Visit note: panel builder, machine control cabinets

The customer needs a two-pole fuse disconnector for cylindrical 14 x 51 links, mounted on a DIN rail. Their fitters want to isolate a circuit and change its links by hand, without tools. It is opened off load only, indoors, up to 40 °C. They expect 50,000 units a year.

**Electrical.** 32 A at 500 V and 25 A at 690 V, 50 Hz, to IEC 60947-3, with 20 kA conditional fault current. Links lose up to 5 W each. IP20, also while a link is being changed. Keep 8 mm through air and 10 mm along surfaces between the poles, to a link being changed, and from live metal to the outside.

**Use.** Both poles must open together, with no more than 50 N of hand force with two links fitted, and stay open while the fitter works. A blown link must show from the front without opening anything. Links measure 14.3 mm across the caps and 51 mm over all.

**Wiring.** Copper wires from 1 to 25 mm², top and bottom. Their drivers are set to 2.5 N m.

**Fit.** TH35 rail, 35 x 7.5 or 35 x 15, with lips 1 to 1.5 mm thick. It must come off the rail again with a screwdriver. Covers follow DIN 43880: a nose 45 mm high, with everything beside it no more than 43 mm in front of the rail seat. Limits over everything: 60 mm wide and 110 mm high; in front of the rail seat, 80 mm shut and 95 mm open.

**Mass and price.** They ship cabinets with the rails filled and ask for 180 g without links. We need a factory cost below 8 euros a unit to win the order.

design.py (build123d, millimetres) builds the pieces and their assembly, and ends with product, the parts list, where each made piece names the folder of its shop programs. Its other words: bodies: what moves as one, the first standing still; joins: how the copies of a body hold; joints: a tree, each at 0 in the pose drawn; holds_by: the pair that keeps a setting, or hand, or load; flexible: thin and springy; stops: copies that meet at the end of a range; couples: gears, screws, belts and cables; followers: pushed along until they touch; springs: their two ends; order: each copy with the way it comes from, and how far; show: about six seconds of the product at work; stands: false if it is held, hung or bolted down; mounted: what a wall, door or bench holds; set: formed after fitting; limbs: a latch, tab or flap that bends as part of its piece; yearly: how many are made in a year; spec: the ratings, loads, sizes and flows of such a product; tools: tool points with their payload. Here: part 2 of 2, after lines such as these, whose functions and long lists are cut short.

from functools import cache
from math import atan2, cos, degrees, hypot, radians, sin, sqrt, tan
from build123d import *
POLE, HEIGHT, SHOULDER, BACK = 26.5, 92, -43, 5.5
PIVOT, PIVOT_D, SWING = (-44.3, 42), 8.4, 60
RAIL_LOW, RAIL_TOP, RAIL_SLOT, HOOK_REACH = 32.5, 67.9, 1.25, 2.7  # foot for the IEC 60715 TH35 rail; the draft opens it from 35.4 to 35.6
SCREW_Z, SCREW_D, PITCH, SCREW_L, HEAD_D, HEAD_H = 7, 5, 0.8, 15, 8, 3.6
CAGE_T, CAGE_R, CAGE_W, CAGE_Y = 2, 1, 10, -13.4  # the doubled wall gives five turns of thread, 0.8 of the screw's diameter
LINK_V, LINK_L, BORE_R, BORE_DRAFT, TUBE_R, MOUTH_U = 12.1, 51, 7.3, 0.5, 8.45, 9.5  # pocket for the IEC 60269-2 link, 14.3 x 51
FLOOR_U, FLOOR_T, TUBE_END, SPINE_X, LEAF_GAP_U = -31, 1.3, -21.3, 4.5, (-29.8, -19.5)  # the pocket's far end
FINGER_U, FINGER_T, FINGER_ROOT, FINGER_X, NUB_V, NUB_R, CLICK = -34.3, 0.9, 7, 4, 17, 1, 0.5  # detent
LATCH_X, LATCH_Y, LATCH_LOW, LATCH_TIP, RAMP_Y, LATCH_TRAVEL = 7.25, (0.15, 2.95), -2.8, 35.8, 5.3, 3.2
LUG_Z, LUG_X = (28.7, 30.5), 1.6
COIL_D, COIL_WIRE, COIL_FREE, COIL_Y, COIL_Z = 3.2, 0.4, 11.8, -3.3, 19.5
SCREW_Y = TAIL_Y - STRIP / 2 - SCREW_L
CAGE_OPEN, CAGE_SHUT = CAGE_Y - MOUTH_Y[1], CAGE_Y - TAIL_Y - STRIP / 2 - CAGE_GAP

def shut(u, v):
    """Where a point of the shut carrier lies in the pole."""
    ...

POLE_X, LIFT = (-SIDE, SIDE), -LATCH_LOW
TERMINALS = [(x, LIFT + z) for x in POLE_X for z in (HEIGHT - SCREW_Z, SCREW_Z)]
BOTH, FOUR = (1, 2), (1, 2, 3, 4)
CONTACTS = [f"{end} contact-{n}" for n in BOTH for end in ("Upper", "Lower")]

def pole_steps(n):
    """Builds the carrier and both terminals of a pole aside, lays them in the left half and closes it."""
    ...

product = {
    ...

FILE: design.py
    "joints": [{"name": "shut", "type": "hinge", "on": "housing", "moves": "carriers", "at": [0, PIVOT[0], LIFT + PIVOT[1]], "axis": [-1, 0, 0],
                "range": [0, SWING], "holds_by": ["detent 1", "Left half-1"]},
               *[{"name": f"release {n}", "type": "slide", "on": "housing", "moves": f"latch {n}", "at": [x, 1.5, LIFT + COIL_Z], "axis": [0, 0, -1],
                  "range": [0, LATCH_TRAVEL]} for n, x in zip(BOTH, POLE_X)],
               *[{"name": f"tighten {k}", "type": "hinge", "on": "housing", "moves": f"screw {k}", "at": [x, SCREW_Y, z], "axis": [0, 1, 0],
                  "range": [CAGE_OPEN / PITCH * 360, CAGE_SHUT / PITCH * 360]} for k, (x, z) in zip(FOUR, TERMINALS)],
               *[{"name": f"clamp {k}", "type": "slide", "on": "housing", "moves": f"cage {k}", "at": [x, CAGE_Y, z], "axis": [0, -1, 0],
                  "range": [CAGE_OPEN, CAGE_SHUT]} for k, (x, z) in zip(FOUR, TERMINALS)]],
    "couples": [{"follows": f"clamp {k}", "drive": f"tighten {k}", "ratio": PITCH / 360, "between": [f"Cage-{k}", f"Terminal screw-{k}"]} for k in FOUR],
    "limbs": [{"name": f"detent {n}", "of": f"Carrier-{n}", "at": [x, PIVOT[0] - FINGER_U - FINGER_T / 2, LIFT + PIVOT[1] + FINGER_ROOT], "axis": [1, 0, 0], "range": [0, 3.5],
               "box": [[-FINGER_X - 1, FINGER_U - 2, FINGER_ROOT + 0.1], [FINGER_X + 1, FINGER_U + 1.5, NUB_V + 2]]} for n, x in zip(BOTH, POLE_X)],
    "followers": [{"joint": f"detent {n}", "between": [f"detent {n}", f"Left half-{n}"], "toward": -1} for n in BOTH],
    "stops": [{"joint": "shut", "at": at, "between": ["Carrier-1", "Left half-1"]} for at in (0, SWING)]
             + [{"joint": f"release {n}", "at": at, "between": [f"Rail latch-{n}", f"Left half-{n}"]} for n in BOTH for at in (0, LATCH_TRAVEL)]
             + [{"joint": f"clamp {k}", "at": at, "between": [f"Cage-{k}", other]} for k in FOUR
                for at, other in ((CAGE_OPEN, f"Left half-{(k + 1) // 2}"), (CAGE_SHUT, CONTACTS[k - 1]))],
    "springs": [{"copy": f"Latch spring-{n}", "from": ["housing", [x, COIL_Y, LIFT + COIL_Z]], "to": [f"latch {n}", [x, COIL_Y, LIFT + LUG_Z[0]]]}
                for n, x in zip(BOTH, POLE_X)],
    "order": pole_steps(1) + pole_steps(2) + [{"put": [f"Rivet-{k}" for k in FOUR], "from": [1, 0, 0], "travel": 60},
                                              {"put": ["Tie pin-1"], "from": [-1, 0, 0], "travel": 55}],
    "show": [{"move": {f"tighten {k}": 720 for k in FOUR}, "seconds": 1},
             {"move": {"shut": SWING}, "seconds": 1.5}, {"light": True, "seconds": 1}, {"light": False, "seconds": 0.2},
             {"move": {"shut": 0}, "seconds": 1.5},
             {"move": {f"release {n}": LATCH_TRAVEL for n in BOTH}, "seconds": 0.5}, {"move": {f"release {n}": 0 for n in BOTH}, "seconds": 0.3}],
    "stands": False,
    "mounted": [f"{half} half-{n}" for half in ("Left", "Right") for n in BOTH],  # the rail holds the halves by their hooks and the two latches
    "spec": {"volts": 690, "amps": 32, "hz": 50, "ka": 20, "watts_lost": 10, "ip": 20, "grams": 201, "size": [2 * POLE, 83 + BACK, 96],
             "loads": [{"joint": "shut", "newtons": 50}, {"joint": "tighten 1", "newton_metres": 2.5}],
             "mates": [*[[f"Left half-{n}", "DIN foot", [x, 0, LIFT + (RAIL_LOW + RAIL_TOP) / 2], [0, -1, 0]] for n, x in zip(BOTH, POLE_X)],
                       *[[f"Upper contact-{n}", "holder 14x51", [x, shut(FLOOR_U + LINK_L / 2, LINK_V)[0], LIFT + shut(FLOOR_U + LINK_L / 2, LINK_V)[1]],
                          [0, -cos(radians(SWING)), sin(radians(SWING))]] for n, x in zip(BOTH, POLE_X)]],
             "swap": {"pull": [0, -1, 0], "grip": "Carrier-1", "release": "shut", "live": False, "tools": False}},  # the carrier is swung open, and the link is what is pulled out
}
